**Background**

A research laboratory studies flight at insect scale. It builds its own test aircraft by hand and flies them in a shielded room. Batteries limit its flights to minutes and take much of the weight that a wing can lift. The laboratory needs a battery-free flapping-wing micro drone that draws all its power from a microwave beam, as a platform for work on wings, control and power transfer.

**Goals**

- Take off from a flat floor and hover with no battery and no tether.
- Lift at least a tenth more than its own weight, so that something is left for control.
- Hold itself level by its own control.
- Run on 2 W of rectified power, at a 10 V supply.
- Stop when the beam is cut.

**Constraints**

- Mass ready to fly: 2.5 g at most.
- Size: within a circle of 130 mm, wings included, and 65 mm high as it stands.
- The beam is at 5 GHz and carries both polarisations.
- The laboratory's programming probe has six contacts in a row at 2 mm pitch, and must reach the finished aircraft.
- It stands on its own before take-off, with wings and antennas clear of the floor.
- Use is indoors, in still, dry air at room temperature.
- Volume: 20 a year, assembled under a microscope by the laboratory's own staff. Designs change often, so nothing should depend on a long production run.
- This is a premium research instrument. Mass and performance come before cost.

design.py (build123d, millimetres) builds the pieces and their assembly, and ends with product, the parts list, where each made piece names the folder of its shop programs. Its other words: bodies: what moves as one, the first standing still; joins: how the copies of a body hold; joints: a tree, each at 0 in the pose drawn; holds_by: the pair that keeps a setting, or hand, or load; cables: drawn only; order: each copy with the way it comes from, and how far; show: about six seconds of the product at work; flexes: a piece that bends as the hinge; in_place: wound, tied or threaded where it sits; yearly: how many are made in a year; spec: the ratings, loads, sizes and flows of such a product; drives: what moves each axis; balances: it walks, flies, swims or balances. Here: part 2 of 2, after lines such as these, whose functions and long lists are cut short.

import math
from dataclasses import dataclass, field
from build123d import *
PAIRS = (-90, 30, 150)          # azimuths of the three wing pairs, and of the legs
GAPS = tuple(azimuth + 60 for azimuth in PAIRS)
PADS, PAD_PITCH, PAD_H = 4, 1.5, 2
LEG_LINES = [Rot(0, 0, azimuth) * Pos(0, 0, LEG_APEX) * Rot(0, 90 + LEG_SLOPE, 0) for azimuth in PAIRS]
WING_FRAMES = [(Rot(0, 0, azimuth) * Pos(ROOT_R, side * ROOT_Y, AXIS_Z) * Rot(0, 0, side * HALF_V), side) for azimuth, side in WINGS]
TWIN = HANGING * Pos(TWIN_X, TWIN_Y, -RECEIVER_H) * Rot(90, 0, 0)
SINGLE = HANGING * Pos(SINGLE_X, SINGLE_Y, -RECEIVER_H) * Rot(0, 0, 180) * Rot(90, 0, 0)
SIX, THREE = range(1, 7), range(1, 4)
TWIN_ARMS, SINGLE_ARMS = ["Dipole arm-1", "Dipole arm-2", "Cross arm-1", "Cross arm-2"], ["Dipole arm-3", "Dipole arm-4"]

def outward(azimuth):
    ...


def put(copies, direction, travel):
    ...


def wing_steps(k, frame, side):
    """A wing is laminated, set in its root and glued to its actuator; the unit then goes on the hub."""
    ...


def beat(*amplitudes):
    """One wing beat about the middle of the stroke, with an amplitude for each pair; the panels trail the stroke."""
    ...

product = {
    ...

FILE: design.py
    "order": [
        {"put": ["Hub-1"]},
        *[put(f"Leg-{k}", Plane(line).z_dir, 10) for k, line in zip(THREE, LEG_LINES)],
        put("Hanger-1", [0, 0, -1], 10),
        put("Earth tail-1", outward(GAPS[2]), 20),
        *[step for k, (frame, side) in zip(SIX, WING_FRAMES) for step in wing_steps(k, frame, side)],
        *[put(f"Earth strap-{k}", outward(azimuth), 60) for k, azimuth in zip(THREE, PAIRS)],
        {"put": [f"Solder terminal-{PADS + 2}"], "in_place": "poured"},
        *[put(f"Lead fork-{k}", outward(azimuth), 50) for k, azimuth in zip(THREE, GAPS)],
        {"put": [f"Electrode contact-{k}" for k in SIX], "in_place": "poured"},
        put("Harness-1", outward(GAPS[0]), 40),
        {"group": "electronics", "steps": [
            {"put": ["Control board-1"]},
            put("Twin receiver-1", -Plane(TWIN).y_dir, 10),
            put("Single receiver-1", -Plane(SINGLE).y_dir, 20),
            put("Hanger seat-1", -Plane(TWIN).y_dir, 20),
            *[put(arm, -Plane(TWIN).y_dir, 10) for arm in TWIN_ARMS + SINGLE_ARMS]]},
        put("@electronics", [0, 0, -1], 40),
        {"put": [f"Solder terminal-{k + 1}" for k in range(PADS + 1)], "in_place": "poured"},
    ],
    "show": [*beat(10, 10, 10), *beat(20, 20, 20), *beat(20, 20, 20), *beat(20, 14, 14), *beat(14, 20, 14), *beat(14, 14, 20),
             {"move": {f"{axis} {k}": 0 for k in SIX for axis in ("stroke", "pitch")}, "seconds": 0.25}],
    "spec": {"grams": 1.8, "size": [112, None, 57], "volts": 10, "watts": 2},
}
